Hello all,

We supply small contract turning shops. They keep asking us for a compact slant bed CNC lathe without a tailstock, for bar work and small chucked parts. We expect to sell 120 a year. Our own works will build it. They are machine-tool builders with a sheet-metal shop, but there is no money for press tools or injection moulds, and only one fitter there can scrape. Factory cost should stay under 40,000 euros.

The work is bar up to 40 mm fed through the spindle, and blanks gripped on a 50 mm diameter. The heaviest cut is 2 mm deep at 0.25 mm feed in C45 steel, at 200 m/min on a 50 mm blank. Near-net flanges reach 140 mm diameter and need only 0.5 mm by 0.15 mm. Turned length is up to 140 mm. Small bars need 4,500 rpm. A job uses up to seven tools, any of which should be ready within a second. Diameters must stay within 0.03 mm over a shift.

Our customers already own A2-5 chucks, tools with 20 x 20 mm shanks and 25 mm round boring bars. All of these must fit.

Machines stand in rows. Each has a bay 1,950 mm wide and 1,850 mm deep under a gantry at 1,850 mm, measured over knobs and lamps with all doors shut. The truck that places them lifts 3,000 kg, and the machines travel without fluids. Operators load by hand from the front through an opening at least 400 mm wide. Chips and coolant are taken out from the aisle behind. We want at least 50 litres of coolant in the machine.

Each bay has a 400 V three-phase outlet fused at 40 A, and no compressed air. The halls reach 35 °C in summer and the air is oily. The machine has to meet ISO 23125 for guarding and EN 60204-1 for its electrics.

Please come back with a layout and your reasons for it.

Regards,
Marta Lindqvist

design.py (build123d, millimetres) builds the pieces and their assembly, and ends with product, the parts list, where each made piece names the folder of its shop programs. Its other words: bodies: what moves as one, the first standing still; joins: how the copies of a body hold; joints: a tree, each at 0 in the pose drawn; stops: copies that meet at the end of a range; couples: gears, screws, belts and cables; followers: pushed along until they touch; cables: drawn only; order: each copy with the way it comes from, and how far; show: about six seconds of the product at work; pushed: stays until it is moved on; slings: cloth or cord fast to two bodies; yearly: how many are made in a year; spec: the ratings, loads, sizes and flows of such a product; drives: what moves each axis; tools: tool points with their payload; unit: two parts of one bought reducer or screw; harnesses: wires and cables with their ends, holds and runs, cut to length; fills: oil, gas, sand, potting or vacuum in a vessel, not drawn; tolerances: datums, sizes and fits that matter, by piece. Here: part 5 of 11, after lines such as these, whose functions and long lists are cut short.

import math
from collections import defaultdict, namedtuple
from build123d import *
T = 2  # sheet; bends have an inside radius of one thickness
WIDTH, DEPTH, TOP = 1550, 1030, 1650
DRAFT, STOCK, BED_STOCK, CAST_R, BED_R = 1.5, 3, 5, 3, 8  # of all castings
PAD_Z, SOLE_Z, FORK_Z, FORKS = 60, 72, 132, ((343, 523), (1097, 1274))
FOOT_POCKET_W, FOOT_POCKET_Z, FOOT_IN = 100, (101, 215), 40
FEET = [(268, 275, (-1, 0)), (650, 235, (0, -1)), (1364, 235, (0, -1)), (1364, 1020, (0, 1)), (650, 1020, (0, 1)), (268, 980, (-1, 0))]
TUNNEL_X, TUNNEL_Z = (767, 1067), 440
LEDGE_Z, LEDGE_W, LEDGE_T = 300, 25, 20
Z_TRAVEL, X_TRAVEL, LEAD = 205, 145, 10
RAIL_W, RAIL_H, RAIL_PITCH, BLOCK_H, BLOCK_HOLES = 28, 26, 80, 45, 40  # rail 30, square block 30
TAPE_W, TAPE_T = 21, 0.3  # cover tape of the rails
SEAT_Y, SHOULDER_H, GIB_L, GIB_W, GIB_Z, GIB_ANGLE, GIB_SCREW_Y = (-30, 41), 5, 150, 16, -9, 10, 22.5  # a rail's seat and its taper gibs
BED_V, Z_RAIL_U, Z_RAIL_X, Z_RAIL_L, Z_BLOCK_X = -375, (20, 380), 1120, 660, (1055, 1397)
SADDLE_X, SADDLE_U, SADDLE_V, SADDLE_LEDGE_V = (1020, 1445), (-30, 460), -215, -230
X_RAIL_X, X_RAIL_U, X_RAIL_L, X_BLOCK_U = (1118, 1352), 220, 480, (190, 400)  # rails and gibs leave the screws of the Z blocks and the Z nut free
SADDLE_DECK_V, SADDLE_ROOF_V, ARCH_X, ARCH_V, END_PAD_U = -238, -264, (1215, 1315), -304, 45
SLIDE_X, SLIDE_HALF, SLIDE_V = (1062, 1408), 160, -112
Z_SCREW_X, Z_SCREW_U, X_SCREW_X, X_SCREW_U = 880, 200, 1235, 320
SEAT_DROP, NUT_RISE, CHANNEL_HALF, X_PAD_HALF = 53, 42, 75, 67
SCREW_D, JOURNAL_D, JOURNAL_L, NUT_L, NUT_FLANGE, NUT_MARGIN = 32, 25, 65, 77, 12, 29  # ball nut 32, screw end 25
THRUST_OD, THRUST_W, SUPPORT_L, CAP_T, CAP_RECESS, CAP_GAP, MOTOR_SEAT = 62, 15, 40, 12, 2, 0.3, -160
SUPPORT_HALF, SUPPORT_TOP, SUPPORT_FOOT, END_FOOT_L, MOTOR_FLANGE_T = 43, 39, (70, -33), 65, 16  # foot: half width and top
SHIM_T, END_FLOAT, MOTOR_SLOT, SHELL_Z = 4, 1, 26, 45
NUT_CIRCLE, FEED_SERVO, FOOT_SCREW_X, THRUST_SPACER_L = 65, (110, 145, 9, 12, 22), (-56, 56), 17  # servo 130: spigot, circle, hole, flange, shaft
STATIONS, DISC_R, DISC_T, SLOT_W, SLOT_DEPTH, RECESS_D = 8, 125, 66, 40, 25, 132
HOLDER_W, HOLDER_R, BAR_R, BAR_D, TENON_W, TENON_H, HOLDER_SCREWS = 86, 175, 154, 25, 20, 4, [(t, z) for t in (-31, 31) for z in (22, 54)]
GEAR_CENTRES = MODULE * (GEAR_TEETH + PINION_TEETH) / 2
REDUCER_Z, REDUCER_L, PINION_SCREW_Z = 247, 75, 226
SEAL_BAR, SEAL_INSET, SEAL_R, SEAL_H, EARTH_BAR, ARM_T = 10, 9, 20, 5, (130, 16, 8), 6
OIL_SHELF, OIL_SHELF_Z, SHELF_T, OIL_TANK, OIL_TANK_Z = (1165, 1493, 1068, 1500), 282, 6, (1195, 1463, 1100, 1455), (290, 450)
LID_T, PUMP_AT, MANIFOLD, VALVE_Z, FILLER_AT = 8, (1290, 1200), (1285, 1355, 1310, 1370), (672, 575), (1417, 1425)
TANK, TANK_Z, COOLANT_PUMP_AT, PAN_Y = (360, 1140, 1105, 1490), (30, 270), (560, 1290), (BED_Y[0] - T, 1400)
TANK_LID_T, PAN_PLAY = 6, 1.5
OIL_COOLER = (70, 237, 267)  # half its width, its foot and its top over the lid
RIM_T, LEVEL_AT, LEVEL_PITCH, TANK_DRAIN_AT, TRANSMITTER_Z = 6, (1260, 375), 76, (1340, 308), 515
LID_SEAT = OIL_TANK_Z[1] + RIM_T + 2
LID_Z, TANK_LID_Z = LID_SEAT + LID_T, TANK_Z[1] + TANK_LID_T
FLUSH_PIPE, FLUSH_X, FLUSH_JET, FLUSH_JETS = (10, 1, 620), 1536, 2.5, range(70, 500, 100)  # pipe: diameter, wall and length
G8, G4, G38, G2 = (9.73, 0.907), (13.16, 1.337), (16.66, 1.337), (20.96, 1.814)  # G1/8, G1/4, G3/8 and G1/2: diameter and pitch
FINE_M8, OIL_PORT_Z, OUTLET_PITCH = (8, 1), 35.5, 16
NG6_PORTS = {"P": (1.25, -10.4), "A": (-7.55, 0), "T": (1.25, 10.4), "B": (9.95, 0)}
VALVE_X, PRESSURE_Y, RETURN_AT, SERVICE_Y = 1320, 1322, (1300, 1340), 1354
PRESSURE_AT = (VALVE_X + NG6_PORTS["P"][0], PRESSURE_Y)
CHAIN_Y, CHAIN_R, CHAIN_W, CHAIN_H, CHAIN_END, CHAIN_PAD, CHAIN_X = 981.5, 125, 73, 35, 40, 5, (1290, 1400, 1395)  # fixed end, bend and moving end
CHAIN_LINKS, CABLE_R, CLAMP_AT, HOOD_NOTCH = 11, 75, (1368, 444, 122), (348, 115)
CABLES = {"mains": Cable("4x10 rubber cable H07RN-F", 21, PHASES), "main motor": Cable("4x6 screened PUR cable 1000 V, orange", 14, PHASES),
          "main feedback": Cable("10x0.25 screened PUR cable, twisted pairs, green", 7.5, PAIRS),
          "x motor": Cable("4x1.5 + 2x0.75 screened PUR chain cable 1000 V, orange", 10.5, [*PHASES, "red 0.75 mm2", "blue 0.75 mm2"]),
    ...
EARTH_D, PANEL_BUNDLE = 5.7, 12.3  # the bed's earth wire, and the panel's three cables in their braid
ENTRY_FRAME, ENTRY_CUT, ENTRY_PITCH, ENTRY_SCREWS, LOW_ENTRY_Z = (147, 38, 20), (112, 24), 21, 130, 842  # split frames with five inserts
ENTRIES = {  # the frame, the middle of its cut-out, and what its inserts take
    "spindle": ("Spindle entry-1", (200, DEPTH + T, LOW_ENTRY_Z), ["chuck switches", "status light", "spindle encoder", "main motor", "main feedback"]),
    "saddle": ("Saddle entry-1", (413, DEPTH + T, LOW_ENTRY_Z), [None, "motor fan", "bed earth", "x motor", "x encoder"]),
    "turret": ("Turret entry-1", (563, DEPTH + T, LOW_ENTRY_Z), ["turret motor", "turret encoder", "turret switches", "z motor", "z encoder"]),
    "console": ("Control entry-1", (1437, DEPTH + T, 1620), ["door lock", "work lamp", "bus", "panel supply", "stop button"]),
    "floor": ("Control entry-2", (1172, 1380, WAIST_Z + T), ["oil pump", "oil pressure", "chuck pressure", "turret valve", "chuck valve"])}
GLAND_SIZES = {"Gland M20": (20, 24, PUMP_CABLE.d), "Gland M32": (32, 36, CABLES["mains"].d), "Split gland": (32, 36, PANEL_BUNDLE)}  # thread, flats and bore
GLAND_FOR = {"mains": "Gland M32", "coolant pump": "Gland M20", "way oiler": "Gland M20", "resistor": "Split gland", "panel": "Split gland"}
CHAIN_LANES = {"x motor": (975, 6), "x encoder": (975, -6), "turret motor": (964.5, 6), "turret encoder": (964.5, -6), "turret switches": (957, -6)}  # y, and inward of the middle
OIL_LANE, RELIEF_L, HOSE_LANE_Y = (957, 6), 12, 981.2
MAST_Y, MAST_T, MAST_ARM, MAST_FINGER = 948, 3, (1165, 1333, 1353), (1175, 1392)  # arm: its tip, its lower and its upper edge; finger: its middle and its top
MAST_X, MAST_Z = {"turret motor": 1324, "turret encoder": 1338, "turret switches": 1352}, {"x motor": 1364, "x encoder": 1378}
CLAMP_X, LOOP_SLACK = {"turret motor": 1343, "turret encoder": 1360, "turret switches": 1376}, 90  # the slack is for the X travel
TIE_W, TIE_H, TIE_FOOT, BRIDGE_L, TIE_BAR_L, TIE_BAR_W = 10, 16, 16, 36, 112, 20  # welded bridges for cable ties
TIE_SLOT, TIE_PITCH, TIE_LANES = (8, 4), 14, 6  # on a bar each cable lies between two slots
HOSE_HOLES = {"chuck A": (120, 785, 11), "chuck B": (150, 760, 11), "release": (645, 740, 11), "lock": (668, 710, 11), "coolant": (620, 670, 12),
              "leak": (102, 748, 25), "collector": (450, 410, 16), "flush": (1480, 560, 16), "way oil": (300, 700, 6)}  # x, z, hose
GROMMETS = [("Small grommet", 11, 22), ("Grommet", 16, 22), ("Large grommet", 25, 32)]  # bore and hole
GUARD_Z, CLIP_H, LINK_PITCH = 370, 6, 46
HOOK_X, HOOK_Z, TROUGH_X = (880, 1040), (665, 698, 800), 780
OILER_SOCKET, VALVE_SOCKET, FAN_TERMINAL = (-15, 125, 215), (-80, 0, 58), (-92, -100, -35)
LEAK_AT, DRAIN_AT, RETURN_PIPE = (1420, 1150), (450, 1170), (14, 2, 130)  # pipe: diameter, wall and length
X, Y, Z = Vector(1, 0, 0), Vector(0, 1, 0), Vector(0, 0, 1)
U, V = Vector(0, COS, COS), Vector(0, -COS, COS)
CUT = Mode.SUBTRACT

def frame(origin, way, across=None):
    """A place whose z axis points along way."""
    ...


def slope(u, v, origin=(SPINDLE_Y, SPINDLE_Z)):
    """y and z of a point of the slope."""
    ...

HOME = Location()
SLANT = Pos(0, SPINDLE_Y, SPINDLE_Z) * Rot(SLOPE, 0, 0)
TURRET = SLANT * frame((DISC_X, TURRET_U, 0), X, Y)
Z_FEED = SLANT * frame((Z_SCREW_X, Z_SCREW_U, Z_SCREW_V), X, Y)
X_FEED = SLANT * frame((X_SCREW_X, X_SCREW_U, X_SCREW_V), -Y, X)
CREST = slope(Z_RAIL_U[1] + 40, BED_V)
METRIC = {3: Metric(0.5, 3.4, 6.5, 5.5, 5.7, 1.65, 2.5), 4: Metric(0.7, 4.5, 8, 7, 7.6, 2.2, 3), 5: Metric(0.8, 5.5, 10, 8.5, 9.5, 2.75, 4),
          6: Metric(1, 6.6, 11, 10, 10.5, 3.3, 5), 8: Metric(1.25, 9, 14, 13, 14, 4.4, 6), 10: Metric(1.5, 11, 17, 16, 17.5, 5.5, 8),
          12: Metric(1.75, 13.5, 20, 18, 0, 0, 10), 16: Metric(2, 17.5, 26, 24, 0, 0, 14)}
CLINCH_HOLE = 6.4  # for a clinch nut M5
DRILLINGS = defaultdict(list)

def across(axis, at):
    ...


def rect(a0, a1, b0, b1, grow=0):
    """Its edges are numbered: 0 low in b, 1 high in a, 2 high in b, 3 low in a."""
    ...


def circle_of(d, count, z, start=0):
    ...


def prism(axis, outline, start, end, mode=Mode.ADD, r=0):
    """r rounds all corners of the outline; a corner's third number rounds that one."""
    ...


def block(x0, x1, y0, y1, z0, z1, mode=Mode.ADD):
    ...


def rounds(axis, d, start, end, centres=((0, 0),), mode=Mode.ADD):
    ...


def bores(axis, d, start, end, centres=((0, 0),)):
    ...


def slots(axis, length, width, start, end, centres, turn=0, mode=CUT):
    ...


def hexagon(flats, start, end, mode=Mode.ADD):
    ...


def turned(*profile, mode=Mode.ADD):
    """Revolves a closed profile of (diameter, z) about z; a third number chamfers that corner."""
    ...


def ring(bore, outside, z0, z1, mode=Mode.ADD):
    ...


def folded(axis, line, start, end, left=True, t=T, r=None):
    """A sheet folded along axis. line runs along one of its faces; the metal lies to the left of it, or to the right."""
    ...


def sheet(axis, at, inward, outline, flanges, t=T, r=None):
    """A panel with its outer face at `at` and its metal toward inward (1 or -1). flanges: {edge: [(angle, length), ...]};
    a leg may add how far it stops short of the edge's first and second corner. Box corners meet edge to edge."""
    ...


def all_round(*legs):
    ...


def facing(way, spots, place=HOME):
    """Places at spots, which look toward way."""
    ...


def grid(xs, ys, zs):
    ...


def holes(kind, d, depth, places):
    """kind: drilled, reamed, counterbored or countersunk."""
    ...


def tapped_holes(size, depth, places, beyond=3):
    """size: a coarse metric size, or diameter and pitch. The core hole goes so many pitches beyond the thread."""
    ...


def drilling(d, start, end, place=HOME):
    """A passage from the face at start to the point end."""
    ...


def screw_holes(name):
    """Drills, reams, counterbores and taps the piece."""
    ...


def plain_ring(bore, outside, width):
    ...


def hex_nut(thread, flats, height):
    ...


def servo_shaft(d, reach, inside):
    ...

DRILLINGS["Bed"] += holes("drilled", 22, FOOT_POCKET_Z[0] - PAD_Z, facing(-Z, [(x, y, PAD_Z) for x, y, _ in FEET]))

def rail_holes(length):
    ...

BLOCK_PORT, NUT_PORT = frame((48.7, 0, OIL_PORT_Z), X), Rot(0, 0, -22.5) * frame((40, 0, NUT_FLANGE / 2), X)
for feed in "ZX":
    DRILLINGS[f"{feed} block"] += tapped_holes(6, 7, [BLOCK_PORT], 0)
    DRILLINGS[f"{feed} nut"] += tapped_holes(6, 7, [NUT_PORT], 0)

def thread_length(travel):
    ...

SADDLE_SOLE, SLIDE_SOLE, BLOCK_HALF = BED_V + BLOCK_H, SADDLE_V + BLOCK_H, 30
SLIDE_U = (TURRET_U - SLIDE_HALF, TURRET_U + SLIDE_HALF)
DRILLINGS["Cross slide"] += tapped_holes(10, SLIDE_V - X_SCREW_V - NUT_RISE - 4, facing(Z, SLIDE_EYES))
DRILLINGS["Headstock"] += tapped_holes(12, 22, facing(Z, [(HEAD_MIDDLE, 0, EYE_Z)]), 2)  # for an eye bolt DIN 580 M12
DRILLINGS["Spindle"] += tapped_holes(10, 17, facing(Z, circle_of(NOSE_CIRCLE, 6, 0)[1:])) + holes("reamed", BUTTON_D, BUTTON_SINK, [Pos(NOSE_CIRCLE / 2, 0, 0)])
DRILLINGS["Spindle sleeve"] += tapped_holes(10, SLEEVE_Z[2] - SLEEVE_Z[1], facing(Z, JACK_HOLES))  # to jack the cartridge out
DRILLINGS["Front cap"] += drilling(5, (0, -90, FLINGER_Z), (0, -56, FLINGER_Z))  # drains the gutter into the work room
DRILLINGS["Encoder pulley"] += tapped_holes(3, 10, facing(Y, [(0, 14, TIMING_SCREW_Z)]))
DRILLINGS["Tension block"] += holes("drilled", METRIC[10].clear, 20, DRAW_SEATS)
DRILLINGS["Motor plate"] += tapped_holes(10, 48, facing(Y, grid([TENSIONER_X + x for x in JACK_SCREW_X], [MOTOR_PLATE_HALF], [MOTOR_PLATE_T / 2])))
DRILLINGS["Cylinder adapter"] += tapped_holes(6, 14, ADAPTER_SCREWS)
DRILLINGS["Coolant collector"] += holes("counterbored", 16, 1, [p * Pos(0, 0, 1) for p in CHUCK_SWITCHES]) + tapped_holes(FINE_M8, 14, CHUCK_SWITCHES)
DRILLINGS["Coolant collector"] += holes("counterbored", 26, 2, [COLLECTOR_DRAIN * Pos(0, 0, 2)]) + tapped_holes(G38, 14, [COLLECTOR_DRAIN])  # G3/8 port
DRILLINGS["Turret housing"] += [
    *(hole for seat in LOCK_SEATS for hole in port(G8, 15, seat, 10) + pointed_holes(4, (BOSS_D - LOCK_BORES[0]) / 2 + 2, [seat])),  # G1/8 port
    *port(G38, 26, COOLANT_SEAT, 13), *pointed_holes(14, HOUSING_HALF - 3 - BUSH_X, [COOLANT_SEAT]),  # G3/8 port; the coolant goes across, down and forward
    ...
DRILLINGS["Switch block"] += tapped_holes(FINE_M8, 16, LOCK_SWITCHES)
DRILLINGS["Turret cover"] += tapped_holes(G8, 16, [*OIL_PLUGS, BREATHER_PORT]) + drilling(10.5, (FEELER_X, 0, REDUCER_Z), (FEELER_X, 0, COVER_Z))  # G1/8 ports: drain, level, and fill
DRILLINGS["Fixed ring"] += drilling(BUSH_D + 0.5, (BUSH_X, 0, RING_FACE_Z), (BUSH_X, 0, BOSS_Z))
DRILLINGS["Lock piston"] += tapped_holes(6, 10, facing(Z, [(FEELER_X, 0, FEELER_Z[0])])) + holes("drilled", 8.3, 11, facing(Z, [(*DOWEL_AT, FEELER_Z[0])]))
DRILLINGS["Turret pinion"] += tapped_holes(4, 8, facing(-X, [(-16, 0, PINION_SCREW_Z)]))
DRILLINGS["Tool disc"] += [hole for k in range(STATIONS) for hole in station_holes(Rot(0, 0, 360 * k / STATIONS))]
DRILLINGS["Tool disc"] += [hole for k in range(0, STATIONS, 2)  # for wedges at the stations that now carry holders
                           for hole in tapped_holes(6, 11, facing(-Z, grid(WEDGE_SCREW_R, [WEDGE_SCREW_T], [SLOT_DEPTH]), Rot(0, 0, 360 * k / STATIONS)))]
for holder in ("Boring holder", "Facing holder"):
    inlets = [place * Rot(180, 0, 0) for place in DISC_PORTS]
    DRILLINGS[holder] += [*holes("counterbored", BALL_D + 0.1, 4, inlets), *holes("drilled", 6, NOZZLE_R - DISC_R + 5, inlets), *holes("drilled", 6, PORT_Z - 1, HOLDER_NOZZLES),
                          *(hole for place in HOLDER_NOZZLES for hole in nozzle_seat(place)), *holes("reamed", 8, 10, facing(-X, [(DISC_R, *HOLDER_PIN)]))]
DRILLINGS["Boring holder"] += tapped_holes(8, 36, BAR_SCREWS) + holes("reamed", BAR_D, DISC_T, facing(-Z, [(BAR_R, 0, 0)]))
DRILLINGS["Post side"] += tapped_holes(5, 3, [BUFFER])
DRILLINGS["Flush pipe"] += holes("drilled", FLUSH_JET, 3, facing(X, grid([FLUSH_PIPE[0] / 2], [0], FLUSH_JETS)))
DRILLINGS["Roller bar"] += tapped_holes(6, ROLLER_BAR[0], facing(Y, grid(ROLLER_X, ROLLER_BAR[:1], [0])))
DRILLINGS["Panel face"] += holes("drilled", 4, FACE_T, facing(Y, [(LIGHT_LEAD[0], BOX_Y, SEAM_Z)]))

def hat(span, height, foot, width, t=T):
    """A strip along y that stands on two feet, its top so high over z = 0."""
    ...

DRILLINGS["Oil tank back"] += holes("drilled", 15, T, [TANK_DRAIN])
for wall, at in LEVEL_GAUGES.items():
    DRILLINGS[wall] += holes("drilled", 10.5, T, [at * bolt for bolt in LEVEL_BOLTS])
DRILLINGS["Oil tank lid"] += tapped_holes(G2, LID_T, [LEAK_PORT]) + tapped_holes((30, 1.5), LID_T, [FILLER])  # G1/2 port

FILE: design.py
def make_oil_tank_lid():
    z0, z1 = LID_SEAT, LID_Z
    with BuildPart() as lid:
        prism("Z", rect(*OIL_TANK, 13), z0, z1, r=6)
        bores("Z", 112, z0, z1, [PUMP_AT])
        bores("Z", 22, z0, z1, [PRESSURE_AT])
        bores("Z", 10, z0, z1, [RETURN_AT])
        screw_holes("Oil tank lid")
    return lid.part


def make_return_pipe():
    d, wall, length = RETURN_PIPE
    return plain_ring(d - 2 * wall, d, length)  # ends under the oil's level, so that it draws no air in


def pump_case(name, motor_d, height, flange, stem, depth):
    """An upright motor on a flange at z = 0, its pump below in the tank."""
    with BuildPart() as case:
        turned((0, -depth), (stem, -depth), (stem, 50 - depth), (0.6 * stem, 55 - depth), (0.6 * stem, -10), (stem, -5), (stem, 0), (flange, 0), (flange, 10),
               (0.7 * motor_d, 10), (0.7 * motor_d, 50), (motor_d, 55), (motor_d, height - 12), (motor_d - 24, height), (0, height))
        with Locations((0, 0, height / 2)):
            with PolarLocations(motor_d / 2, 24):
                Box(20, 9, height - 120, mode=CUT)
        block(-motor_d / 2 - 40, 20 - motor_d / 2, -40, 40, 70, 150)
        rounds("Z", 12, 150, 162, [(-motor_d / 2 - 24, 0)])  # M12 power socket
        bores("Z", 19.2, 20 - depth, height)
        screw_holes(name)
    return case.part


def make_oil_pump():
    (half, foot, top), case = OIL_COOLER, pump_case("Oil pump", 156, OIL_COOLER[1], 190, 110, 150)
    with BuildPart() as pump:  # the motor's fan draws its air through the cooler; the pump's hot drain oil rises in one tube and falls to the tank in the other
        block(-half, half, -92, half, foot, top)
        with Locations(*[(7 * k, 0, (foot + top) / 2) for k in range(-9, 10)]):
            Box(5, 2 * half - 20, top - foot, mode=CUT)
        rounds("Z", 8, 10, foot, [(x, -86) for x in (-15, 15)])
        add(case)
    return pump.part


def make_oil_pump_rotor():
    return servo_shaft(19, 230, 128)


PUMP_OUTLET = frame((0, -62, 30), -Y)


def make_coolant_pump():
    case = pump_case("Coolant pump", 120, 170, 160, 98, 200)
    with BuildPart() as pump:
        add(case)
        with Locations(PUMP_OUTLET):
            Cylinder(14, 26, align=(Align.CENTER, Align.CENTER, Align.MAX))
            Cylinder(G38[0] / 2, 24, mode=CUT)
    return pump.part


def make_coolant_pump_rotor():
    return servo_shaft(19, 164, 178)


def make_filler_cap():
    with BuildPart() as cap:
        turned((0, -12), (30, -12), (30, 0), (36, 0), (36, 10), (46, 10), (46, 28), (38, 34), (0, 34))
    return cap.part


SERVICE_PORTS = [frame((x, SERVICE_Y, z), way) for z in VALVE_Z for x, way in zip(MANIFOLD, (-X, X))]
FEED_PORT, GAUGE_PORT = frame((*PRESSURE_AT, LID_Z), -Z), Pos(*PRESSURE_AT, VALVE_Z[0] + 40)
TRANSMITTER_PORT = frame((MANIFOLD[0], PRESSURE_Y, TRANSMITTER_Z), -X)
RETURN_PLUGS = [frame((MANIFOLD[0], RETURN_AT[1], z - NG6_PORTS["T"][1]), -X) for z in VALVE_Z]
DRILLINGS["Manifold"] += [
    *drilling(8, FEED_PORT.position, GAUGE_PORT.position), *drilling(8, (*RETURN_AT, LID_Z), (*RETURN_AT, VALVE_Z[0] - 6)),
    *tapped_holes(G4, 13, [FEED_PORT, GAUGE_PORT, TRANSMITTER_PORT, *SERVICE_PORTS]), *tapped_holes(6, 8, RETURN_PLUGS),  # G1/4 ports
    *holes("drilled", 5, PRESSURE_AT[0] - MANIFOLD[0], [TRANSMITTER_PORT, *RETURN_PLUGS]),
    *(hole for seat, name in zip(SERVICE_PORTS, "ABAB") for hole in holes("drilled", 5, abs(VALVE_X + NG6_PORTS[name][0] - seat.position.X), [seat])),
    *(hole for z in VALVE_Z for (dx, dz), y in zip(NG6_PORTS.values(), (PRESSURE_Y, SERVICE_Y - 3, RETURN_AT[1] - 3, SERVICE_Y - 3))
      for hole in drilling(6, (VALVE_X + dx, MANIFOLD[3], z - dz), (VALVE_X + dx, y, z - dz)))]


def make_manifold():
    with BuildPart() as manifold:  # two NG6 subplate faces
        block(*MANIFOLD, LID_Z, GAUGE_PORT.position.Z)
        screw_holes("Manifold")
    return manifold.part


def sandwich_valve(name, reach):
    """NG6; its face lies on z = 0 and its adjuster points along x."""
    with BuildPart() as valve:
        block(-45, reach - 45, -23, 23, 0, 40)
        rounds("X", 36, reach - 45, reach - 22, [(0, 20)])
        rounds("X", 26, reach - 22, reach, [(0, 20)])
        bores("Z", 6, 0, 40, NG6_PORTS.values())
        screw_holes(name)
    return valve.part


CHUCK_GAUGE_PORT, CHUCK_SENSOR_PORT = REDUCED_PORTS = [frame((x, -23, 20), -Y, X) for x in (-34, 35)]
DRILLINGS["Reducing valve"] += tapped_holes(G4, 13, REDUCED_PORTS, 0)  # G1/4 ports


def make_reducing_valve():
    return sandwich_valve("Reducing valve", 160)


def make_throttle_valve():
    return sandwich_valve("Throttle valve", 125)


def make_solenoid_valve():
    with BuildPart() as valve:
        block(-32.5, 32.5, -23, 23, 0, 46)
        rounds("X", 44, -80, 80, [(0, 23)])
        for x in (-70, 40):
            block(x, x + 30, -14, 14, 40, 72)
        block(-40, 40, -9, 9, 46, 68)
        rounds("X", 12, VALVE_SOCKET[0], -70, [VALVE_SOCKET[1:]])  # one M12 socket for both coils
        bores("Z", 6, 0, 15, NG6_PORTS.values())
        screw_holes("Solenoid valve")
    return valve.part


def make_way_oiler():
    with BuildPart() as oiler:
        block(-85, 85, 0, 4, 150, 250)
        prism("Z", rect(-85, 85, 4, 125), 0, 160, r=12)
        block(-55, 20, 4, 110, 160, 240)
        rounds("Z", 40, 160, 185, [(52, 75)])
        rounds("Y", 12, 110, OILER_SOCKET[1], [OILER_SOCKET[::2]])  # M12 socket
        screw_holes("Way oiler")
    return oiler.part


def make_coolant_tank():
    with BuildPart() as tank:
        sheet("Z", TANK_Z[0], 1, rect(*TANK), {k: [(90, TANK_Z[1] - TANK_Z[0])] + [(90, 25)] * (k % 2 == 0) for k in range(4)})
        screw_holes("Coolant tank")
    return tank.part


def make_tank_baffle():
    x, middle = TUNNEL_X[0] - 15, sum(TANK[2:]) / 2
    with BuildPart() as baffle:  # holds the sludge back, and strains what goes on to the pump
        prism("X", rect(*TANK[2:], TANK_Z[0], TANK_Z[1] - 10, -T), x, x + T, r=4)
        slots("X", 90, 2, x, x + T, [(middle + dy, TANK_Z[0] + 70 + 10 * k) for dy in (-110, 0, 110) for k in range(10)])
    return baffle.part


def make_tank_skid():
    with BuildPart() as skid:
        prism("Y", rect(-25, 25, 0, TANK_Z[0]), TANK[2] + 10, TANK[3] - 10, r=4)
        prism("Y", rect(-25, 25, 0, TANK_Z[0], -2), TANK[2], TANK[3], CUT, r=2)
    return skid.part


DRAIN_PORT = Pos(*DRAIN_AT, TANK_LID_Z)
DRILLINGS["Tank lid"] += tapped_holes(G38, TANK_LID_T, [DRAIN_PORT])  # G3/8 port


def make_tank_lid():
    with BuildPart() as lid:
        prism("Z", rect(TANK[0], TUNNEL_X[0] - 20, TANK[2], TANK[3]), TANK_Z[1], TANK_LID_Z, r=5)
        bores("Z", 100, TANK_Z[1], TANK_LID_Z, [COOLANT_PUMP_AT])
        screw_holes("Tank lid")
    return lid.part


def make_chip_pan():
    middle = sum(TUNNEL_X) / 2
    with BuildPart() as pan:
        sheet("Z", LEDGE_Z, 1, rect(TUNNEL_X[0] + PAN_PLAY, TUNNEL_X[1] - PAN_PLAY, *PAN_Y), all_round((90, TUNNEL_Z - LEDGE_Z - BED_R)))
        slots("Z", 90, 3, LEDGE_Z, LEDGE_Z + T, [(middle + dx, PAN_Y[1] - 50 - 20 * k) for dx in (-60, 60) for k in range(11)])  # drains over the tank
        slots("Y", 110, 30, PAN_Y[1] - T, PAN_Y[1], [(middle, TUNNEL_Z - 40)])
    return pan.part


# =====================================================================================================================
# Fittings, glands and the drag chain
# =====================================================================================================================
def hose_end(size, flats, ferrule, bore=4):
    """It seats on z = 0."""
    with BuildPart() as end:
        rounds("Z", size[0], -9, 0)
        hexagon(flats, 0, 6)
        rounds("Z", ferrule, 6, 25)
        bores("Z", bore, -9, 25)
    return end.part


def swivel_end(size, flats):
    """A stud adapter, and the swivel nut of the hose on it; the nut passes the rear panel's holes."""
    stud = hose_end(size, flats, 12)
    with BuildPart() as end:
        add(stud)
        hexagon(14, 8, 16)
        rounds("Z", 15, 17, 25)
        bores("Z", 4, 0, 25)
    return end.part


def make_hose_end():
    return swivel_end(G4, 17)


def make_small_hose_end():
    return swivel_end(G8, 13)


def make_large_hose_end():
    return hose_end(G38, 22, 20, 9)


def make_drain_hose_end():
    return hose_end(G2, 24, 27, 15)


def make_tube_fitting():
    return hose_end(G38, 22, 19, 9)


TEE_OUTLETS = [Pos(0, 0, 42), frame((22, 0, 20), X)]


def make_coolant_tee():
    with BuildPart() as tee:
        rounds("Z", G38[0], -9, 0)
        block(-12, 12, -12, 12, 0, 42)
        rounds("X", 22, 0, 22, [(0, 20)])
        bores("Z", 11, -9, 42)
        bores("X", 10, 0, 22, [(0, 20)])
        with Locations(*TEE_OUTLETS):
            Cylinder(G38[0] / 2, 22, mode=CUT)
    return tee.part


def make_hose_clip():
    with BuildPart() as clip:
        ring(FLUSH_PIPE[0], 18, 0, 9)
        block(-6, 6, 8, 15, 0, 9)
    return clip.part


def make_cable_clamp():
    height, seats = CLAMP_AT[2] - SLIDE_V, {name: x - CLAMP_AT[0] for name, x in CLAMP_X.items()}
    with BuildPart() as clamp:
        rounds("Z", 8, -12, 0)
        hexagon(13, 0, height - 10)
        prism("Y", rect(min(seats.values()), max(seats.values()), height, height, 10), -8, 8, r=3)
        for name, x in seats.items():
            bores("Y", CABLES[name].d, -8, 8, [(x, height)])
    return clamp.part


def make_tie_bridge():
    with BuildPart() as bridge:  # the cable lies along it
        hat(BRIDGE_L, TIE_H, TIE_FOOT, TIE_W)
    return bridge.part


def tie_slots(lanes, z):
    """A slot at each side of the cables that cross a hat's top at these y."""
    with Locations(*grid([0], sorted({y + side * TIE_PITCH / 2 for y in lanes for side in (-1, 1)}), [z])):
        Box(*TIE_SLOT, 10, mode=CUT)


def make_tie_bar():
    with BuildPart() as bar:  # the cables lie across it
        hat(TIE_BAR_L, TIE_H, TIE_FOOT, TIE_BAR_W)
        tie_slots([(k - (TIE_LANES - 1) / 2) * TIE_PITCH for k in range(TIE_LANES)], TIE_H)
    return bar.part


def entry_frame(name):
    """A split frame, shut round its slit inserts; an insert without a cable is blind."""
    length, width, height = ENTRY_FRAME
    with BuildPart() as entry:
        prism("Z", rect(-length / 2, length / 2, -width / 2, width / 2), 0, height, r=6)
        for k, cable in enumerate(ENTRIES[name][2], -2):
            prism("Z", rect(k * ENTRY_PITCH, k * ENTRY_PITCH, 0, 0, 10), height - 1, height, CUT)
            if cable:
                bores("Z", CABLES[cable].d if cable in CABLES else EARTH_D, 0, height, [(k * ENTRY_PITCH, 0)])
        screw_holes(ENTRIES[name][0].rpartition("-")[0])
    return entry.part


def make_spindle_entry():
    return entry_frame("spindle")


def make_saddle_entry():
    return entry_frame("saddle")


def make_turret_entry():
    return entry_frame("turret")


def make_control_entry():
    return entry_frame("console")


def strain_relief(place, half=CHAIN_W / 2 - 8, floor=5):
    """A block that opens to take the lines: it grips each cable in its lane of the chain, and lets the hoses slide. place lies on the chain's middle, with z inward."""
    with BuildPart(mode=Mode.PRIVATE) as relief:
        block(-RELIEF_L / 2, RELIEF_L / 2, -half, half, floor - CHAIN_H / 2, CHAIN_H / 2 - 5)
        for (y, rise), d in (*((lane, CABLES[name].d) for name, lane in CHAIN_LANES.items()), (OIL_LANE, HOSE_HOLES["way oil"][2])):
            bores("X", d, -RELIEF_L / 2, RELIEF_L / 2, [(y - CHAIN_Y, rise)])
        prism("X", rect(HOSE_LANE_Y - CHAIN_Y, 26.5, -11.6, 11.6), -RELIEF_L / 2, RELIEF_L / 2, CUT, r=5)
    add(relief.part.moved(place))


RELIEFS = {"Trough clamp": Pos(TROUGH_X + 12, 0, CHAIN_H / 2), "Drag chain": Pos(CHAIN_X[0] - RELIEF_L / 2 - 2, 0, CHAIN_H / 2),
           "Chain end": Pos(CHAIN_X[2] - RELIEF_L / 2 - 2, 0, 2 * CHAIN_R + CHAIN_H / 2) * Rot(0, 180, 0)}


def make_trough_clamp():
    with BuildPart() as clamp:
        strain_relief(RELIEFS["Trough clamp"], CHAIN_W / 2 - T, T)
    return clamp.part


MAST_SEAT = CREST[1] + 2 * CHAIN_R + CHAIN_H + CHAIN_PAD + 3

def make_cable_mast():
    (tip, low, high), (finger, top), x1 = MAST_ARM, MAST_FINGER, CHAIN_X[2]
    x0, root = x1 - CHAIN_END, MAST_SEAT + 20
    with BuildPart() as mast:  # stands on the chain's carrier: the turret's loop starts at its arm, and its finger leads the X servo's cables over the motor
        folded("X", [(MAST_Y, root), (MAST_Y, MAST_SEAT), (CHAIN_Y + CHAIN_W / 2, MAST_SEAT)], x0, x1, t=MAST_T)
        prism("Y", [(x0, root), (x1, root), (x1, high, 10), (2 * finger - tip, high, 3), (2 * finger - tip, top, 3), (tip, top, 3), (tip, low, 5), (x0, low, 3)],
              MAST_Y, MAST_Y + MAST_T)
        with BuildSketch(across("Y", MAST_Y)) as ties:
            with Locations((MAST_X["turret encoder"], (low + high) / 2)), GridLocations(TIE_PITCH, 1, len(MAST_X) + 1, 1):
                Rectangle(*TIE_SLOT[::-1])
            with Locations((finger, sum(MAST_Z.values()) / 2)), GridLocations(1, TIE_PITCH, 1, len(MAST_Z) + 1):
                Rectangle(*TIE_SLOT)
        extrude(ties.sketch, MAST_T, dir=Y, mode=CUT)
        screw_holes("Cable mast")
    return mast.part


def make_pressure_gauge():
    with BuildPart() as gauge:
        rounds("Z", G4[0], -11, 0)
        hexagon(14, 0, 24)
        rounds("Y", 63, -14, 14, [(0, 52)])
        bores("Y", 57, 12, 14, [(0, 52)])
    return gauge.part


def make_pressure_transmitter():
    with BuildPart() as sensor:
        turned((0, -12), (G4[0], -12, 1), (G4[0], 0), (21, 0), (21, 40, 1), (12, 40), (12, 52), (0, 52))
        hexagon(22, 0, 9)
    return sensor.part


def grommet_size(cable):
    return next(size for size in GROMMETS if size[1] >= cable)


def grommet(bore):
    hole = grommet_size(bore)[2]
    with BuildPart() as rubber:
        turned((bore, -3), (hole, -3), (hole + 2, 0), (hole, 0), (hole, T), (hole + 6, T), (hole + 6, T + 2), (bore, T + 2))
    return rubber.part


def make_large_grommet():
    return grommet(25)


def make_grommet():
    return grommet(16)


def make_small_grommet():
    return grommet(11)


def make_cable_clip():
    with BuildPart() as clip:  # the cable lies along x
        prism("Z", rect(-12, 12, -12, 12), 0, 2, r=2)
        rounds("X", 10, -6, 6, [(0, CLIP_H)])
        bores("X", 7, -6, 6, [(0, CLIP_H)])
        block(-6, 6, -2, 2, CLIP_H, 2 * CLIP_H, CUT)
    return clip.part


def make_earth_bar():
    with BuildPart() as bar:
        Box(*EARTH_BAR, align=(Align.CENTER, Align.CENTER, Align.MIN))
        screw_holes("Earth bar")
    return bar.part


def make_tooth_washer():
    return plain_ring(5.3, 10, 0.7)


def make_earth_stud():
    with BuildPart() as stud:
        turned((0, 0), (5, 0), (5, 12, 0.6), (0, 12))
    return stud.part


def make_earth_nut():
    return hex_nut(5, 8, 4.7)


def cable_gland(piece):
    size, flats, bore = GLAND_SIZES[piece]
    with BuildPart() as gland:
        turned((0, -7), (size, -7), (size, 10), (flats - 2, 10), (flats - 2, 20), (flats - 6, 24), (0, 24))
        hexagon(flats, 0, 6)
        hexagon(flats, 11, 18)
        bores("Z", bore, -7, 24)
    return gland.part


def make_gland_m20():
    return cable_gland("Gland M20")


def make_gland_nut_m20():
    return hex_nut(*GLAND_SIZES["Gland M20"][:2], 3)


def make_split_gland():
    return cable_gland("Split gland")


def make_gland_m32():
    return cable_gland("Gland M32")


def make_gland_nut_m32():
    return hex_nut(*GLAND_SIZES["Gland M32"][:2], 3)


def link_joints():
    """The chain's pins, each with its x along the chain."""
    fixed, bend, _ = CHAIN_X
    for k in range(CHAIN_LINKS):
        straight = min(k * LINK_PITCH, bend - fixed)
        yield Pos(fixed + straight, 0, CHAIN_R + CHAIN_H / 2) * Rot(0, -math.degrees((k * LINK_PITCH - straight) / CHAIN_R), 0) * Pos(0, 0, -CHAIN_R)


def make_drag_chain():
    (fixed, bend, moving), w, top = CHAIN_X, CHAIN_W / 2, 2 * CHAIN_R + CHAIN_H
    with BuildPart() as chain:
        for wall, side, mode in ((0, w, Mode.ADD), (5, w - 8, CUT)):
            with BuildSketch(across("Y", -side)) as run:
                with Locations((bend, top / 2)):
                    Circle(top / 2 - wall)
                    Circle(top / 2 - CHAIN_H + wall, mode=CUT)
                    Rectangle(top, top, align=(Align.MAX, Align.CENTER), mode=CUT)
                Polygon(*rect(fixed - CHAIN_END, bend, wall, CHAIN_H - wall), align=None)
                Polygon(*rect(moving, bend, top - CHAIN_H + wall, top - wall), align=None)
            extrude(run.sketch, 2 * side, dir=Y, mode=mode)
        block(fixed - CHAIN_END, fixed, 8 - w, w - 8, 5, CHAIN_H, CUT)
        with Locations(*link_joints()):
            Box(LINK_PITCH / 2, CHAIN_W - 16, CHAIN_H + 6, mode=CUT)
            with Locations(*(frame((0, side * w, 0), Y, X) for side in (-1, 1))):
                Box(1, CHAIN_H + 6, 4, mode=CUT)
                Cylinder(6, 4, mode=CUT)
        strain_relief(RELIEFS["Drag chain"])
        screw_holes("Drag chain")
    return chain.part


CHAIN_TOP = 2 * CHAIN_R + CHAIN_H + CHAIN_PAD


def make_chain_end():
    moving, w, low = CHAIN_X[2], CHAIN_W / 2, 2 * CHAIN_R
    with BuildPart() as bracket:  # the last link, which hangs under the carrier
        block(moving - CHAIN_END, moving, -w, w, low, low + CHAIN_H)
        block(moving - CHAIN_END, moving, CHAIN_PAD - w, w - CHAIN_PAD, low, CHAIN_TOP)
        block(moving - CHAIN_END, moving, 8 - w, w - 8, low + 5, low + CHAIN_H - 5, CUT)
        strain_relief(RELIEFS["Chain end"])
        screw_holes("Chain end")
    return bracket.part


def make_chain_carrier():
    u, y, z = SADDLE_U[1], CHAIN_Y - CHAIN_W / 2 - 12, CREST[1] + CHAIN_TOP + 3
    knee = slope(u, SADDLE_LEDGE_V - 10)
    with BuildPart() as carrier:
        folded("X", [slope(u, SADDLE_LEDGE_V - 75), knee, (y, knee[1] + y - knee[0]), (y, z), (CHAIN_Y + CHAIN_W / 2, z)], CHAIN_X[2] - CHAIN_END, CHAIN_X[2],
               left=False, t=3)
        screw_holes("Chain carrier")
    return carrier.part


def make_cable_trough():
    w = CHAIN_W / 2
    with BuildPart() as trough:  # leads the lines along the bed's crest to the chain
        folded("X", [(-w, 25), (-w, 0), (w, 0), (w, 25)], TROUGH_X, CHAIN_X[0] - CHAIN_END - 2)
        screw_holes("Cable trough")
    return trough.part


def make_hose_hook():
    (foot, knee, tip), y = HOOK_Z, DEPTH + T
    with BuildPart() as hook:  # holds the oil hoses against the rear panel
        folded("X", [(y, foot), (y, knee), (y + 20, knee), (y + 20, tip)], -20, 20, left=False)
        screw_holes("Hose hook")
    return hook.part


# =====================================================================================================================
# Parts list: each piece, where its copies stand and which body carries them
# =====================================================================================================================
PIECES, PLACES, BODY, PINS, LUGS, GLANDS, CLINCHED, FASTENINGS, JOINS = {}, {}, {}, {}, {}, {}, defaultdict(list), [], []
Fastening = namedtuple("Fastening", "name copies d length places grip sink through into way")
WHITE, GREY, DARK, BLACK, PANEL_PAINT = "#f1f1ef paint", "#8d8d8d paint", "#5c5e60 paint", "black paint", "#b4b4b4 paint"
IRON, SHEET, PLATE, STAINLESS, C45, GEAR_STEEL = "cast iron GJL-300", "steel DC01", "mild steel S235", "stainless steel 304", "steel C45", "case-hardening steel 20MnCr5"
TOUGH, GROUND, BLACKENED, BRUSHED = "alloy steel 42CrMo4", "ground steel", "blackened steel", "stainless steel"
ALUMINIUM, GALVANISED = "aluminium 6061-T6", "galvanised steel DX51D"
CAP, BUTTON, HEX = SCREW_HEADS = {"ISO4762": "Cap", "ISO7380": "Button", "ISO4017": "Hex"}  # on what turns, slides or shakes they go in with medium thread locker


def enter(name, entry, places, body):
    places = places if isinstance(places, list) else [places]
    PIECES.setdefault(name, entry)
    first = len(PLACES.setdefault(name, []))
    PLACES[name] += places
    names = [f"{name}-{first + k + 1}" for k in range(len(places))]
    BODY.update(zip(names, body if isinstance(body, list) else [body] * len(names)))
    return names


def made(name, material, finish, places=HOME, body="frame", **more):
    return enter(name, {"folder": name.lower().replace(" ", "_"), "material": material, "finish": finish, **more}, places, body)


def bought(name, what, material, finish, grams, places=HOME, body="frame", **more):
    return enter(name, {"bought": what, "material": material, "finish": finish, "grams": grams, **more}, places, body)


def every(name):
    return [f"{name}-{k + 1}" for k in range(len(PLACES[name]))] if name in PLACES else [name]


def join(first, second, how):
    """Joins copy to copy, or all copies of one piece to a single other."""
    a, b = every(first), every(second)
    JOINS.extend([p, q, how] for p, q in zip(a, b if len(b) > 1 else b * len(a)))


def thread(d, pitch, z0, z1, male=False):
    return {"male": male, "d": d, "pitch": pitch, "from": [0, 0, z0], "to": [0, 0, z1]}


def tapped(size, places, depth):
    """Threads that go in from places."""
    return [{"male": False, "d": size[0], "pitch": size[1], "from": p.position, "to": point(p, 0, 0, -depth)} for p in places]


def point(place, *at):
    return (place * Pos(*at)).position


def direction(place, way=Z):
    return point(place, *way) - place.position


def up(z, flip=False):
    return Pos(0, 0, z) * Rot(0, 180 * flip, 0)


def fasten(name, kind, d, length, place, way, heads, through, into, grip=T, sink=0):
    """Screws whose heads bear at the points heads, on the side way, both given in place. They pass grip of `through` and are tapped into `into`."""
    into, through = every(into)[0], [every(n)[0] for n in through]
    places = [place * frame(head, way) for head in heads]
    piece = f"{SCREW_HEADS[kind]} screw M{d}x{length}"
    names = enter(piece, {"bought": f"{kind} M{d}x{length}", "finish": BLACKENED if kind == CAP else "zinc steel"}, places, BODY[into])
    FASTENINGS.append(Fastening(name, names, d, length, places, grip, sink, through, into, direction(place, way)))
    host, _, number = into.rpartition("-")
    if "grams" in PIECES[host] and number == "1":
        own = [PLACES[host][0].inverse() * p for p in places]
        PIECES[host].setdefault("threads", []).extend(
            {"male": False, "d": d, "pitch": METRIC[d].pitch, "from": point(p, 0, 0, -grip), "to": point(p, 0, 0, -length - 2 * METRIC[d].pitch)} for p in own)


def sheet_screws(through, into, way, heads, place=HOME, length=8, grip=T):
    fasten(f"{through} to {into}", BUTTON, 5, length, place, way, heads, [through], into, grip)


def clinched_screws(through, into, way, heads, place=HOME, length=8, grip=T, between=()):
    """As sheet_screws, but into clinch nuts: for covers that come off, and for loads."""
    seats = [place * frame(head, way) * up(-grip - T, True) for head in heads]
    hard = PIECES[into]["material"] == STAINLESS  # stainless sheet takes nuts that are precipitation-hardened
    piece, grade = ("Hard clinch nut", {"material": "stainless steel 17-4PH", "finish": BRUSHED}) if hard else ("Clinch nut", {})
    nuts = enter(piece, {"bought": "CLINCH M5", **grade}, seats, BODY[f"{into}-1"])
    CLINCHED[into] += nuts
    JOINS.extend([nut, f"{into}-1", "press"] for nut in nuts)
    DRILLINGS[into] += holes("drilled", CLINCH_HOLE, T, [PLACES[into][0].inverse() * seat for seat in seats])
    fasten(f"{through} to {into}", BUTTON, 5, length, place, way, heads, [through, *between], nuts[0], grip)


def with_nuts(name, opening=None):
    """Nuts under a box's return flanges come in through the middle of its opening."""
    steps = fit(CLINCHED[name], 4)
    if opening:
        seats = [PLACES["Clinch nut"][every("Clinch nut").index(nut)] for nut in CLINCHED[name]]
        steps = [put(nut, path=[direction(seat) * 20, Vector(opening) - point(seat, 0, 0, 20), direction(seat) * -20]) for nut, seat in zip(CLINCHED[name], seats)]
    return [put(name), *steps]


def dowel(name, d, length, places, tight, depth, loose, reach):
    """Pins pressed so deep into `tight` at places on its face. The pieces `loose` are reamed for them as far as reach."""
    tight = every(tight)[0]
    pins = enter(f"Dowel {d}x{length}", {"bought": f"ISO2338 {d}x{length}"}, [p * up(-depth) for p in places], BODY[tight])
    JOINS.extend([pin, tight, "press"] for pin in pins)
    PINS[name] = put(pins, direction(places[0]), length + 1)
    for copy, deep, mouths in [(tight, depth + 1, places), *((every(n)[0], reach, [p * up(0, True) for p in places]) for n in loose)]:
        piece, _, number = copy.rpartition("-")
        if number == "1":
            DRILLINGS[piece] += holes("reamed", d, deep, [PLACES[piece][0].inverse() * p for p in mouths])


def set_screws(d, length, places, body):
    return enter(f"Set screw M{d}x{length}", {"bought": f"ISO4026 M{d}x{length}"}, places, body)


def switches(seats, reach, body):
    """Proximity switches that reach so far in from seats, and their lock nuts; gives the steps of assembly."""
    return fit(bought("Proximity switch", "inductive proximity switch M8 x 1 x 40, range 1.5, PNP, 24 V", "stainless steel", "steel", 12, [p * up(-reach) for p in seats], body,
                      threads=[thread(*FINE_M8, 0, 34, True)]) + bought("Switch nut", "lock nut M8 x 1, 13 across, 4 high", "brass", "steel", 3, seats, body,
                                                                        threads=[thread(*FINE_M8, 0, 4)]))


def switch_box(place, on):
    box, = bought("Switch box", "passive junction box for two sensors, 70 x 30, 24 V, IP67", "PBT", "black plastic", 60, place, BODY[f"{on}-1"])
    fasten(box, CAP, 4, 25, place, Z, grid((-27, 27), [0], [16]), [box], on, 16)
    return [*fit([box]), *tighten(box)]


def tooth_washer(place, body):
    return fit(bought("Tooth washer", "toothed lock washer M5", "spring steel", "zinc steel", 0.3, place, body), 50)


def earth_screw(name, place, on, washer=0.7):
    """A ring terminal lies under its head, and its wire leaves along the y of place. Earth points are masked from the paint."""
    fasten(f"Earth of {name}", BUTTON, 5, 8, place, Z, [(0, 0, washer + 1)], [], on, washer + 1)
    LUGS[name] = FASTENINGS[-1].copies[0], place * up(washer)
    return (tooth_washer(place, "frame") if washer else []) + tighten(f"Earth of {name}")


def earth_stud(name, place, on):
    piece, _, number = on.rpartition("-")
    stud, = enter("Earth stud", {"bought": "STUD M5x12"}, place * up(-T), BODY[on])
    join(stud, on, "press")
    DRILLINGS[piece] += holes("drilled", 5, T, [place]) * (number == "1")
    LUGS[name] = stud, place * up(0.7)
    return [put(stud, -direction(place), 14), *tooth_washer(place, BODY[on]), *fit(enter("Earth nut", {"bought": "ISO4032 M5"}, place * up(1.7), BODY[on]), 50)]


def gland(name, place):
    """It stands on the wall at place; gives the gland and its nut."""
    piece = GLAND_FOR[name]
    size, kind = GLAND_SIZES[piece][0], "cable gland with a slit insert that lets plugs pass," if piece == "Split gland" else "cable gland"
    GLANDS[name], = bought(piece, f"{kind} M{size} x 1.5, brass, 24 high, IP68", "brass", "nickel", 2 * size, place, threads=[thread(size, 1.5, 0, -7, True)])
    nut, = bought(f"Gland nut M{size}", f"gland nut M{size} x 1.5", "brass", "nickel", size // 4, place * up(-T - 3), threads=[thread(size, 1.5, 0, 3)])
    return GLANDS[name], nut


def rim_points(box, grow, along_a, along_b, inset=45):
    """Points round a rectangle, so many along each side."""
    a0, a1, b0, b1 = box
    spread = lambda lo, hi, n: [lo + inset + (hi - lo - 2 * inset) * k / (n - 1) for k in range(n)]
    return [(a, b) for a in spread(a0, a1, along_a) for b in (b0 - grow, b1 + grow)] + [(a, b) for b in spread(b0, b1, along_b) for a in (a0 - grow, a1 + grow)]


def bearings(name, what, grams, places, outer_body, inner_body):
    outer = bought(f"{name} outer ring", what, "bearing steel 100Cr6", GROUND, round(0.45 * grams), places, outer_body)
    return list(zip(outer, bought(f"{name} inner ring", what, "bearing steel 100Cr6", GROUND, round(0.55 * grams), places, inner_body)))


def unit(fixed, moving, what, materials, finishes, grams, places, bodies, **more):
    bought(fixed, what, materials[0], finishes[0], grams[0], places, bodies[0], **more)
    bought(moving, what, materials[1], finishes[1], grams[1], places, bodies[1])


def motor(name, what, grams, place, bodies, finish=BLACK, output="shaft"):
    unit(name, f"{name} {output}", what, ("aluminium and steel", C45), (finish, "steel"), grams, place, bodies)


def put(names, way=None, travel=0, **more):
    step = {"put": [copy for n in ([names] if isinstance(names, str) else names) for copy in every(n)], **more}
    return {**step, "from": way, "travel": travel} if way else step


def fit(names, travel=30):
    """Each of these copies comes in along its own z."""
    parts = [copy.rpartition("-") for name in names for copy in every(name)]
    return [put(f"{piece}-{number}", direction(PLACES[piece][int(number) - 1]), travel) for piece, _, number in parts]


def tighten(*names, by=()):
    """by: the further moves of the screws' way in, from their holes outward."""
    return [put(f.copies, path=[f.way * (f.length + f.sink + 1), *by]) for name in names for f in FASTENINGS if f.name == name]


def group(name, steps, way=None, travel=0, **more):
    """Built aside, then brought in."""
    return [{"group": name, "steps": steps}, put("@" + name, way, travel, **more)]


# ---- Bed
made("Bed", IRON, DARK)
MOUNT, MOUNTS = "levelling mount 160 x 60 high, stud M20 x 1.5 x 112, 1500 kg", [Pos(x, y, 0) for x, y, _ in FEET]
bought("Mount cup", MOUNT, "steel", "#7c7c7c paint", 2699, MOUNTS, threads=[thread(20, 1.5, 40, PAD_Z)])
bought("Mount pad", MOUNT, "rubber NBR", "black rubber", 570, MOUNTS)
bought("Mount stud", MOUNT, "steel", "zinc steel", 312, MOUNTS, threads=[thread(20, 1.5, 40, 160, True)])
enter("Mount washer", {"bought": "ISO7089 M20"}, [p * up(FOOT_POCKET_Z[0]) for p in MOUNTS], "frame")
enter("Mount nut", {"bought": "ISO4032 M20x1.5"}, [p * up(FOOT_POCKET_Z[0] + 3) for p in MOUNTS], "frame")
BED_STEPS = [put("Bed"), put(["Mount cup", "Mount pad", "Mount stud"], -Z, 130),
             *(put(f"{piece}-{k + 1}", path=[Z * 75, Vector(*way) * 80]) for piece in ("Mount washer", "Mount nut") for k, (_, _, way) in enumerate(FEET))]

# ---- Feed axes
made("Saddle", IRON, DARK, SLANT, "saddle")
made("Cross slide", IRON, DARK, SLANT, "cross slide")
STRAP = SLANT * frame((sum(ARCH_X) / 2, SADDLE_U[1] - 12, SADDLE_SOLE - SHOULDER_H), -Z, X)
made("Line strap", SHEET, "zinc steel", STRAP, "saddle")
sheet_screws("Line strap", "Saddle", Z, grid((-64, 64), [0], [T]), STRAP, 12)
SLIDE_STEPS = {"Saddle": group("saddle", [put("Saddle"), *fit(["Line strap"]), *tighten("Line strap to Saddle")], V, 100), "Cross slide": [put("Cross slide", V, 100)]}


def feed_axis(axis, base, slide, place, travel, nut_z, rails, length, blocks, servo, servo_grams, nut_grip, nut_screw):
    """Lists the rails, blocks and screw unit between base and slide, and gives their steps of assembly."""
    fixed, moving, rotor, out = BODY[f"{base}-1"], BODY[f"{slide}-1"], f"{axis.lower()} screw", direction(place)
    ends, nut, seat = [place, place * up(thread_length(travel), True)], place * up(nut_z), place * up(MOTOR_SEAT)
    guide, screw = f"profile rail and carriage 30, grade H, {length} long, 38.7 kN", f"ball screw and nut 32 x 10, ground C3, thread {thread_length(travel) - SHIM_T}, 48 kN"
    rail_copies = bought(f"{axis} rail", guide, "bearing steel", GROUND, round(4.47 * length), rails, fixed)
    block_copies = bought(f"{axis} block", guide, "bearing steel", GROUND, 880, blocks, moving, threads=tapped((6, 1), [BLOCK_PORT], 7))
    bought(f"{axis} screw", screw, "bearing steel", "bright steel", 570 + 6 * thread_length(travel), place, rotor,
           threads=[thread(JOURNAL_D, 1.5, z, z + 20, True) for z in (-JOURNAL_L, thread_length(travel) + JOURNAL_L - 20)])
    bought(f"{axis} nut", screw, "bearing steel", "grey steel", 827, nut, moving, threads=tapped((6, 1), [NUT_PORT], 7))
    housing, = made("Nut housing", "cast iron", DARK, nut, moving)
    bracket, = made("Motor bracket", "cast iron", DARK, place, fixed)
    support, = made("End support", "cast iron", DARK, ends[1] * up(CAP_GAP), fixed)
    shim, = made("Stretch shim", C45, GROUND, ends[1], rotor)
    caps = made("Thrust cap", C45, BLACKENED, ends, fixed)
    buffers = bought("Axis buffer", "urethane buffer ring 34 x 50 x 12", "rubber PU", "#c8781e plastic", 15, [e * up(CAP_T) for e in ends], fixed)
    races = bearings("Thrust", "ball screw support bearing 25 x 62 x 15, angular contact 60 deg, P4", 250,
                     [e * up(-THRUST_W, flip) for e in ends for flip in (False, True)], fixed, rotor)
    spacers = made("Thrust spacer", C45, GROUND, [e * up(-2 * THRUST_W, True) for e in ends], rotor)
    nuts = bought("Screw lock nut", "precision lock nut M25 x 1.5, 38 x 12, radial screws", TOUGH, BLACKENED, 55,
                  [e * up(-2 * THRUST_W - THRUST_SPACER_L, True) for e in ends], rotor, threads=[thread(JOURNAL_D, 1.5, 0, 12)])
    bellows, hub = "bellows coupling 30 N m, 55 x 69, clamp hub 20, split hub 22", place * up(-JOURNAL_L - 1, True)
    coupling, = bought("Coupling", bellows, "aluminium hubs, stainless steel bellows", "aluminium", 290, hub, rotor)
    shell, = bought("Coupling shell", bellows, "aluminium", "aluminium", 55, hub, rotor)
    motor(f"{axis} motor", servo, (servo_grams, 690), seat, (fixed, rotor))
    join(coupling, f"{axis} screw", "clamp")
    join(coupling, f"{axis} motor shaft", "clamp")
    fasten(f"{axis} coupling", CAP, 6, 20, hub, Y, [(18.5, 7, 12)], [coupling], coupling, 7.75, 20)
    fasten(f"{axis} coupling", CAP, 6, 20, hub, Y, grid((-18.5, 18.5), [7], [57]), [shell], coupling, 7.75, 20)
    fittings = bought("Oil fitting", "straight compression fitting M6 for tube 4", "brass", "brass", 5, [nut * NUT_PORT, *(at * BLOCK_PORT for at in blocks)], moving,
                      threads=[thread(6, 1, 0, -5, True)])
    gibs, tapes = [], bought(f"{axis} rail tape", f"self-adhesive rail cover tape {TAPE_W} x {TAPE_T} x {length}", "stainless steel", "stainless steel", round(0.05 * length), rails, fixed)
    for copy, tape, at in zip(rail_copies, tapes, rails):
        fasten(f"{axis} rails", CAP, 8, 30, at, Z, rail_holes(length), [copy], base, RAIL_H - 12, 12)
        join(tape, copy, "glue")
        for x, _, _ in rail_holes(length)[::2]:
            gibs += made("Rail gib", C45, BLACKENED, at * Pos(x + RAIL_PITCH / 2, 0, 0), fixed)
            fasten(f"{axis} gibs", CAP, 5, 16, at, Z, grid((x, x + RAIL_PITCH), [GIB_SCREW_Y], [-0.5]), gibs[-1:], base, -0.5 - GIB_Z, SHOULDER_H + 0.5)
    for copy, at in zip(block_copies, blocks):
        fasten(f"{axis} blocks", CAP, 8, 40, at, Z, circle_of(BLOCK_HOLES * 2 ** 0.5, 4, BLOCK_H + 31, 45), [slide], copy, 31, 90)
    for cap, buffer, holder, at in zip(caps, buffers, (bracket, support), ends):
        join(buffer, cap, "glue")
        fasten(cap, CAP, 6, 20, at, Z, grid((-29, 29), (-27, 27), [CAP_T - 6]), [cap], holder, CAP_T - 6 - CAP_GAP * (holder == support), 6)
    fasten(f"{axis} nut", CAP, 8, 25, nut, -Z, [p for k, p in enumerate(circle_of(NUT_CIRCLE, 8, 0)) if k % 4 != 2], [f"{axis} nut"], housing, NUT_FLANGE)
    wound_to_middle = {copy: out * (NUT_MARGIN + travel / 2 - nut_z) for copy in (f"{axis} nut-1", housing, *FASTENINGS[-1].copies)}
    fasten(f"{axis} supports", CAP, 10, 40, place, Y, grid(FOOT_SCREW_X, SUPPORT_FOOT[1:], (-20, -110)), [bracket], base, 20)
    fasten(f"{axis} supports", CAP, 10, 40, ends[1], Y, grid(FOOT_SCREW_X, SUPPORT_FOOT[1:], (-12, -52)), [support], base, 20)
    for holder, at, z in zip((bracket, support), ends, (-65, -32)):
        dowel(holder, 8, 32, facing(Y, grid(FOOT_SCREW_X, [-SEAT_DROP], [z]), at), base, 14, [holder], 20)
    fasten(f"{axis} motor", CAP, 8, 25, seat, -Z, circle_of(FEED_SERVO[1], 4, -FEED_SERVO[3], 45), [f"{axis} motor"], bracket, FEED_SERVO[3])
    fasten(f"{axis} housing", CAP, 10, nut_screw, nut, Y, grid((-45, 45), [NUT_RISE + nut_grip], (30, 57)), [slide], housing, nut_grip, 90)
    steps = [put([f"{axis} screw", f"{axis} nut"]), put(housing, out, 350), *tighten(f"{axis} nut"), put(shim, out, 80)]
    for k, (holder, way) in enumerate(((bracket, -out), (support, out))):
        steps += [put(part, way, 130) for part in (buffers[k], caps[k], races[2 * k], races[2 * k + 1], spacers[k], nuts[k], holder)]
        steps += [{**step, "aside": wound_to_middle} for step in tighten(caps[k])]
    steps += [put(coupling, -out, 110), put([f"{axis} motor", f"{axis} motor shaft"], -out, 70), put(shell, V, 60), *tighten(f"{axis} motor", f"{axis} coupling"),
              *fit(fittings[:1])]
    run = direction(rails[0], X)
    return [put(rail_copies, V, 30), *tighten(f"{axis} rails"), put(gibs, V, 40), *tighten(f"{axis} gibs"), put(tapes, V, 10),
            put(block_copies[2:], -run, length), put(block_copies[:2], -run, length / 2 + 30), *group(f"{axis} screw unit", steps, V, 150), *tighten(f"{axis} supports"),
            PINS[bracket], PINS[support], *fit(fittings[1:]), *SLIDE_STEPS[slide], *tighten(f"{axis} blocks", f"{axis} housing")]


Z_STEPS = feed_axis("Z", "Bed", "Saddle", Z_FEED, Z_TRAVEL, NUT_MARGIN + Z_TRAVEL, [SLANT * Pos(Z_RAIL_X, u, BED_V) for u in Z_RAIL_U], Z_RAIL_L,
                    [SLANT * frame((x, u, BED_V), Z, way) for x, way in zip(Z_BLOCK_X, (X, -X)) for u in Z_RAIL_U],
                    "AC servo motor 130 flange, 7.2 N m, 1.5 kW, 3000 rpm most, plain shaft, absolute encoder, 400 V", 5829, 30, 50)
X_STEPS = feed_axis("X", "Saddle", "Cross slide", X_FEED, X_TRAVEL, NUT_MARGIN, [SLANT * frame((x, X_RAIL_U, SADDLE_V), Z, Y) for x in X_RAIL_X], X_RAIL_L,
                    [SLANT * frame((x, u, SADDLE_V), Z, Y) for u in X_BLOCK_U for x in X_RAIL_X],
                    "AC servo motor 130 flange, 7.2 N m, 1.5 kW, 3000 rpm most, plain shaft, absolute encoder, 400 V, holding brake", 7500, 14, 30)

# ---- Way oil: one metering bar on the saddle, one on the cross slide
SADDLE_BAR, SLIDE_BAR = SLANT * frame((sum(ARCH_X) / 2, SADDLE_U[1], -262), Y, X), SLANT * Pos(X_SCREW_X, SLIDE_U[1] - 22, SLIDE_V)
for piece, at, host, steps in (("Saddle oil bar", SADDLE_BAR, "Saddle", Z_STEPS), ("Slide oil bar", SLIDE_BAR, "Cross slide", X_STEPS)):
    bought(piece, f"piston metering distributor for way oil, five outlets of 0.1 mL, {'through' if host == 'Saddle' else 'end'} type", "aluminium and brass", "aluminium", 150, at,
           BODY[f"{host}-1"])
    fasten(piece, CAP, 5, 25, at, Z, grid((-46, 46), [-3], [16]), [piece], host, 16)
    steps += [*fit([piece]), *tighten(piece)]

# ---- Turret
PINION, GEARBOX = TURRET * Pos(0, GEAR_CENTRES, 0), "planetary servo gearbox 80, ratio 10, 90 N m"
TURRET_MOTOR = PINION * up(REDUCER_Z + REDUCER_L, True)
STATION = [TURRET * Rot(0, 0, 360 * k / STATIONS) for k in range(STATIONS)]  # number 4 faces the spindle
BORING, FACING = [STATION[k] for k in (2, 0, 6)], STATION[4]
WEDGES = STATION[1::2] + [FACING * frame((HOLDER_R, 0, -63), -X, Z)]
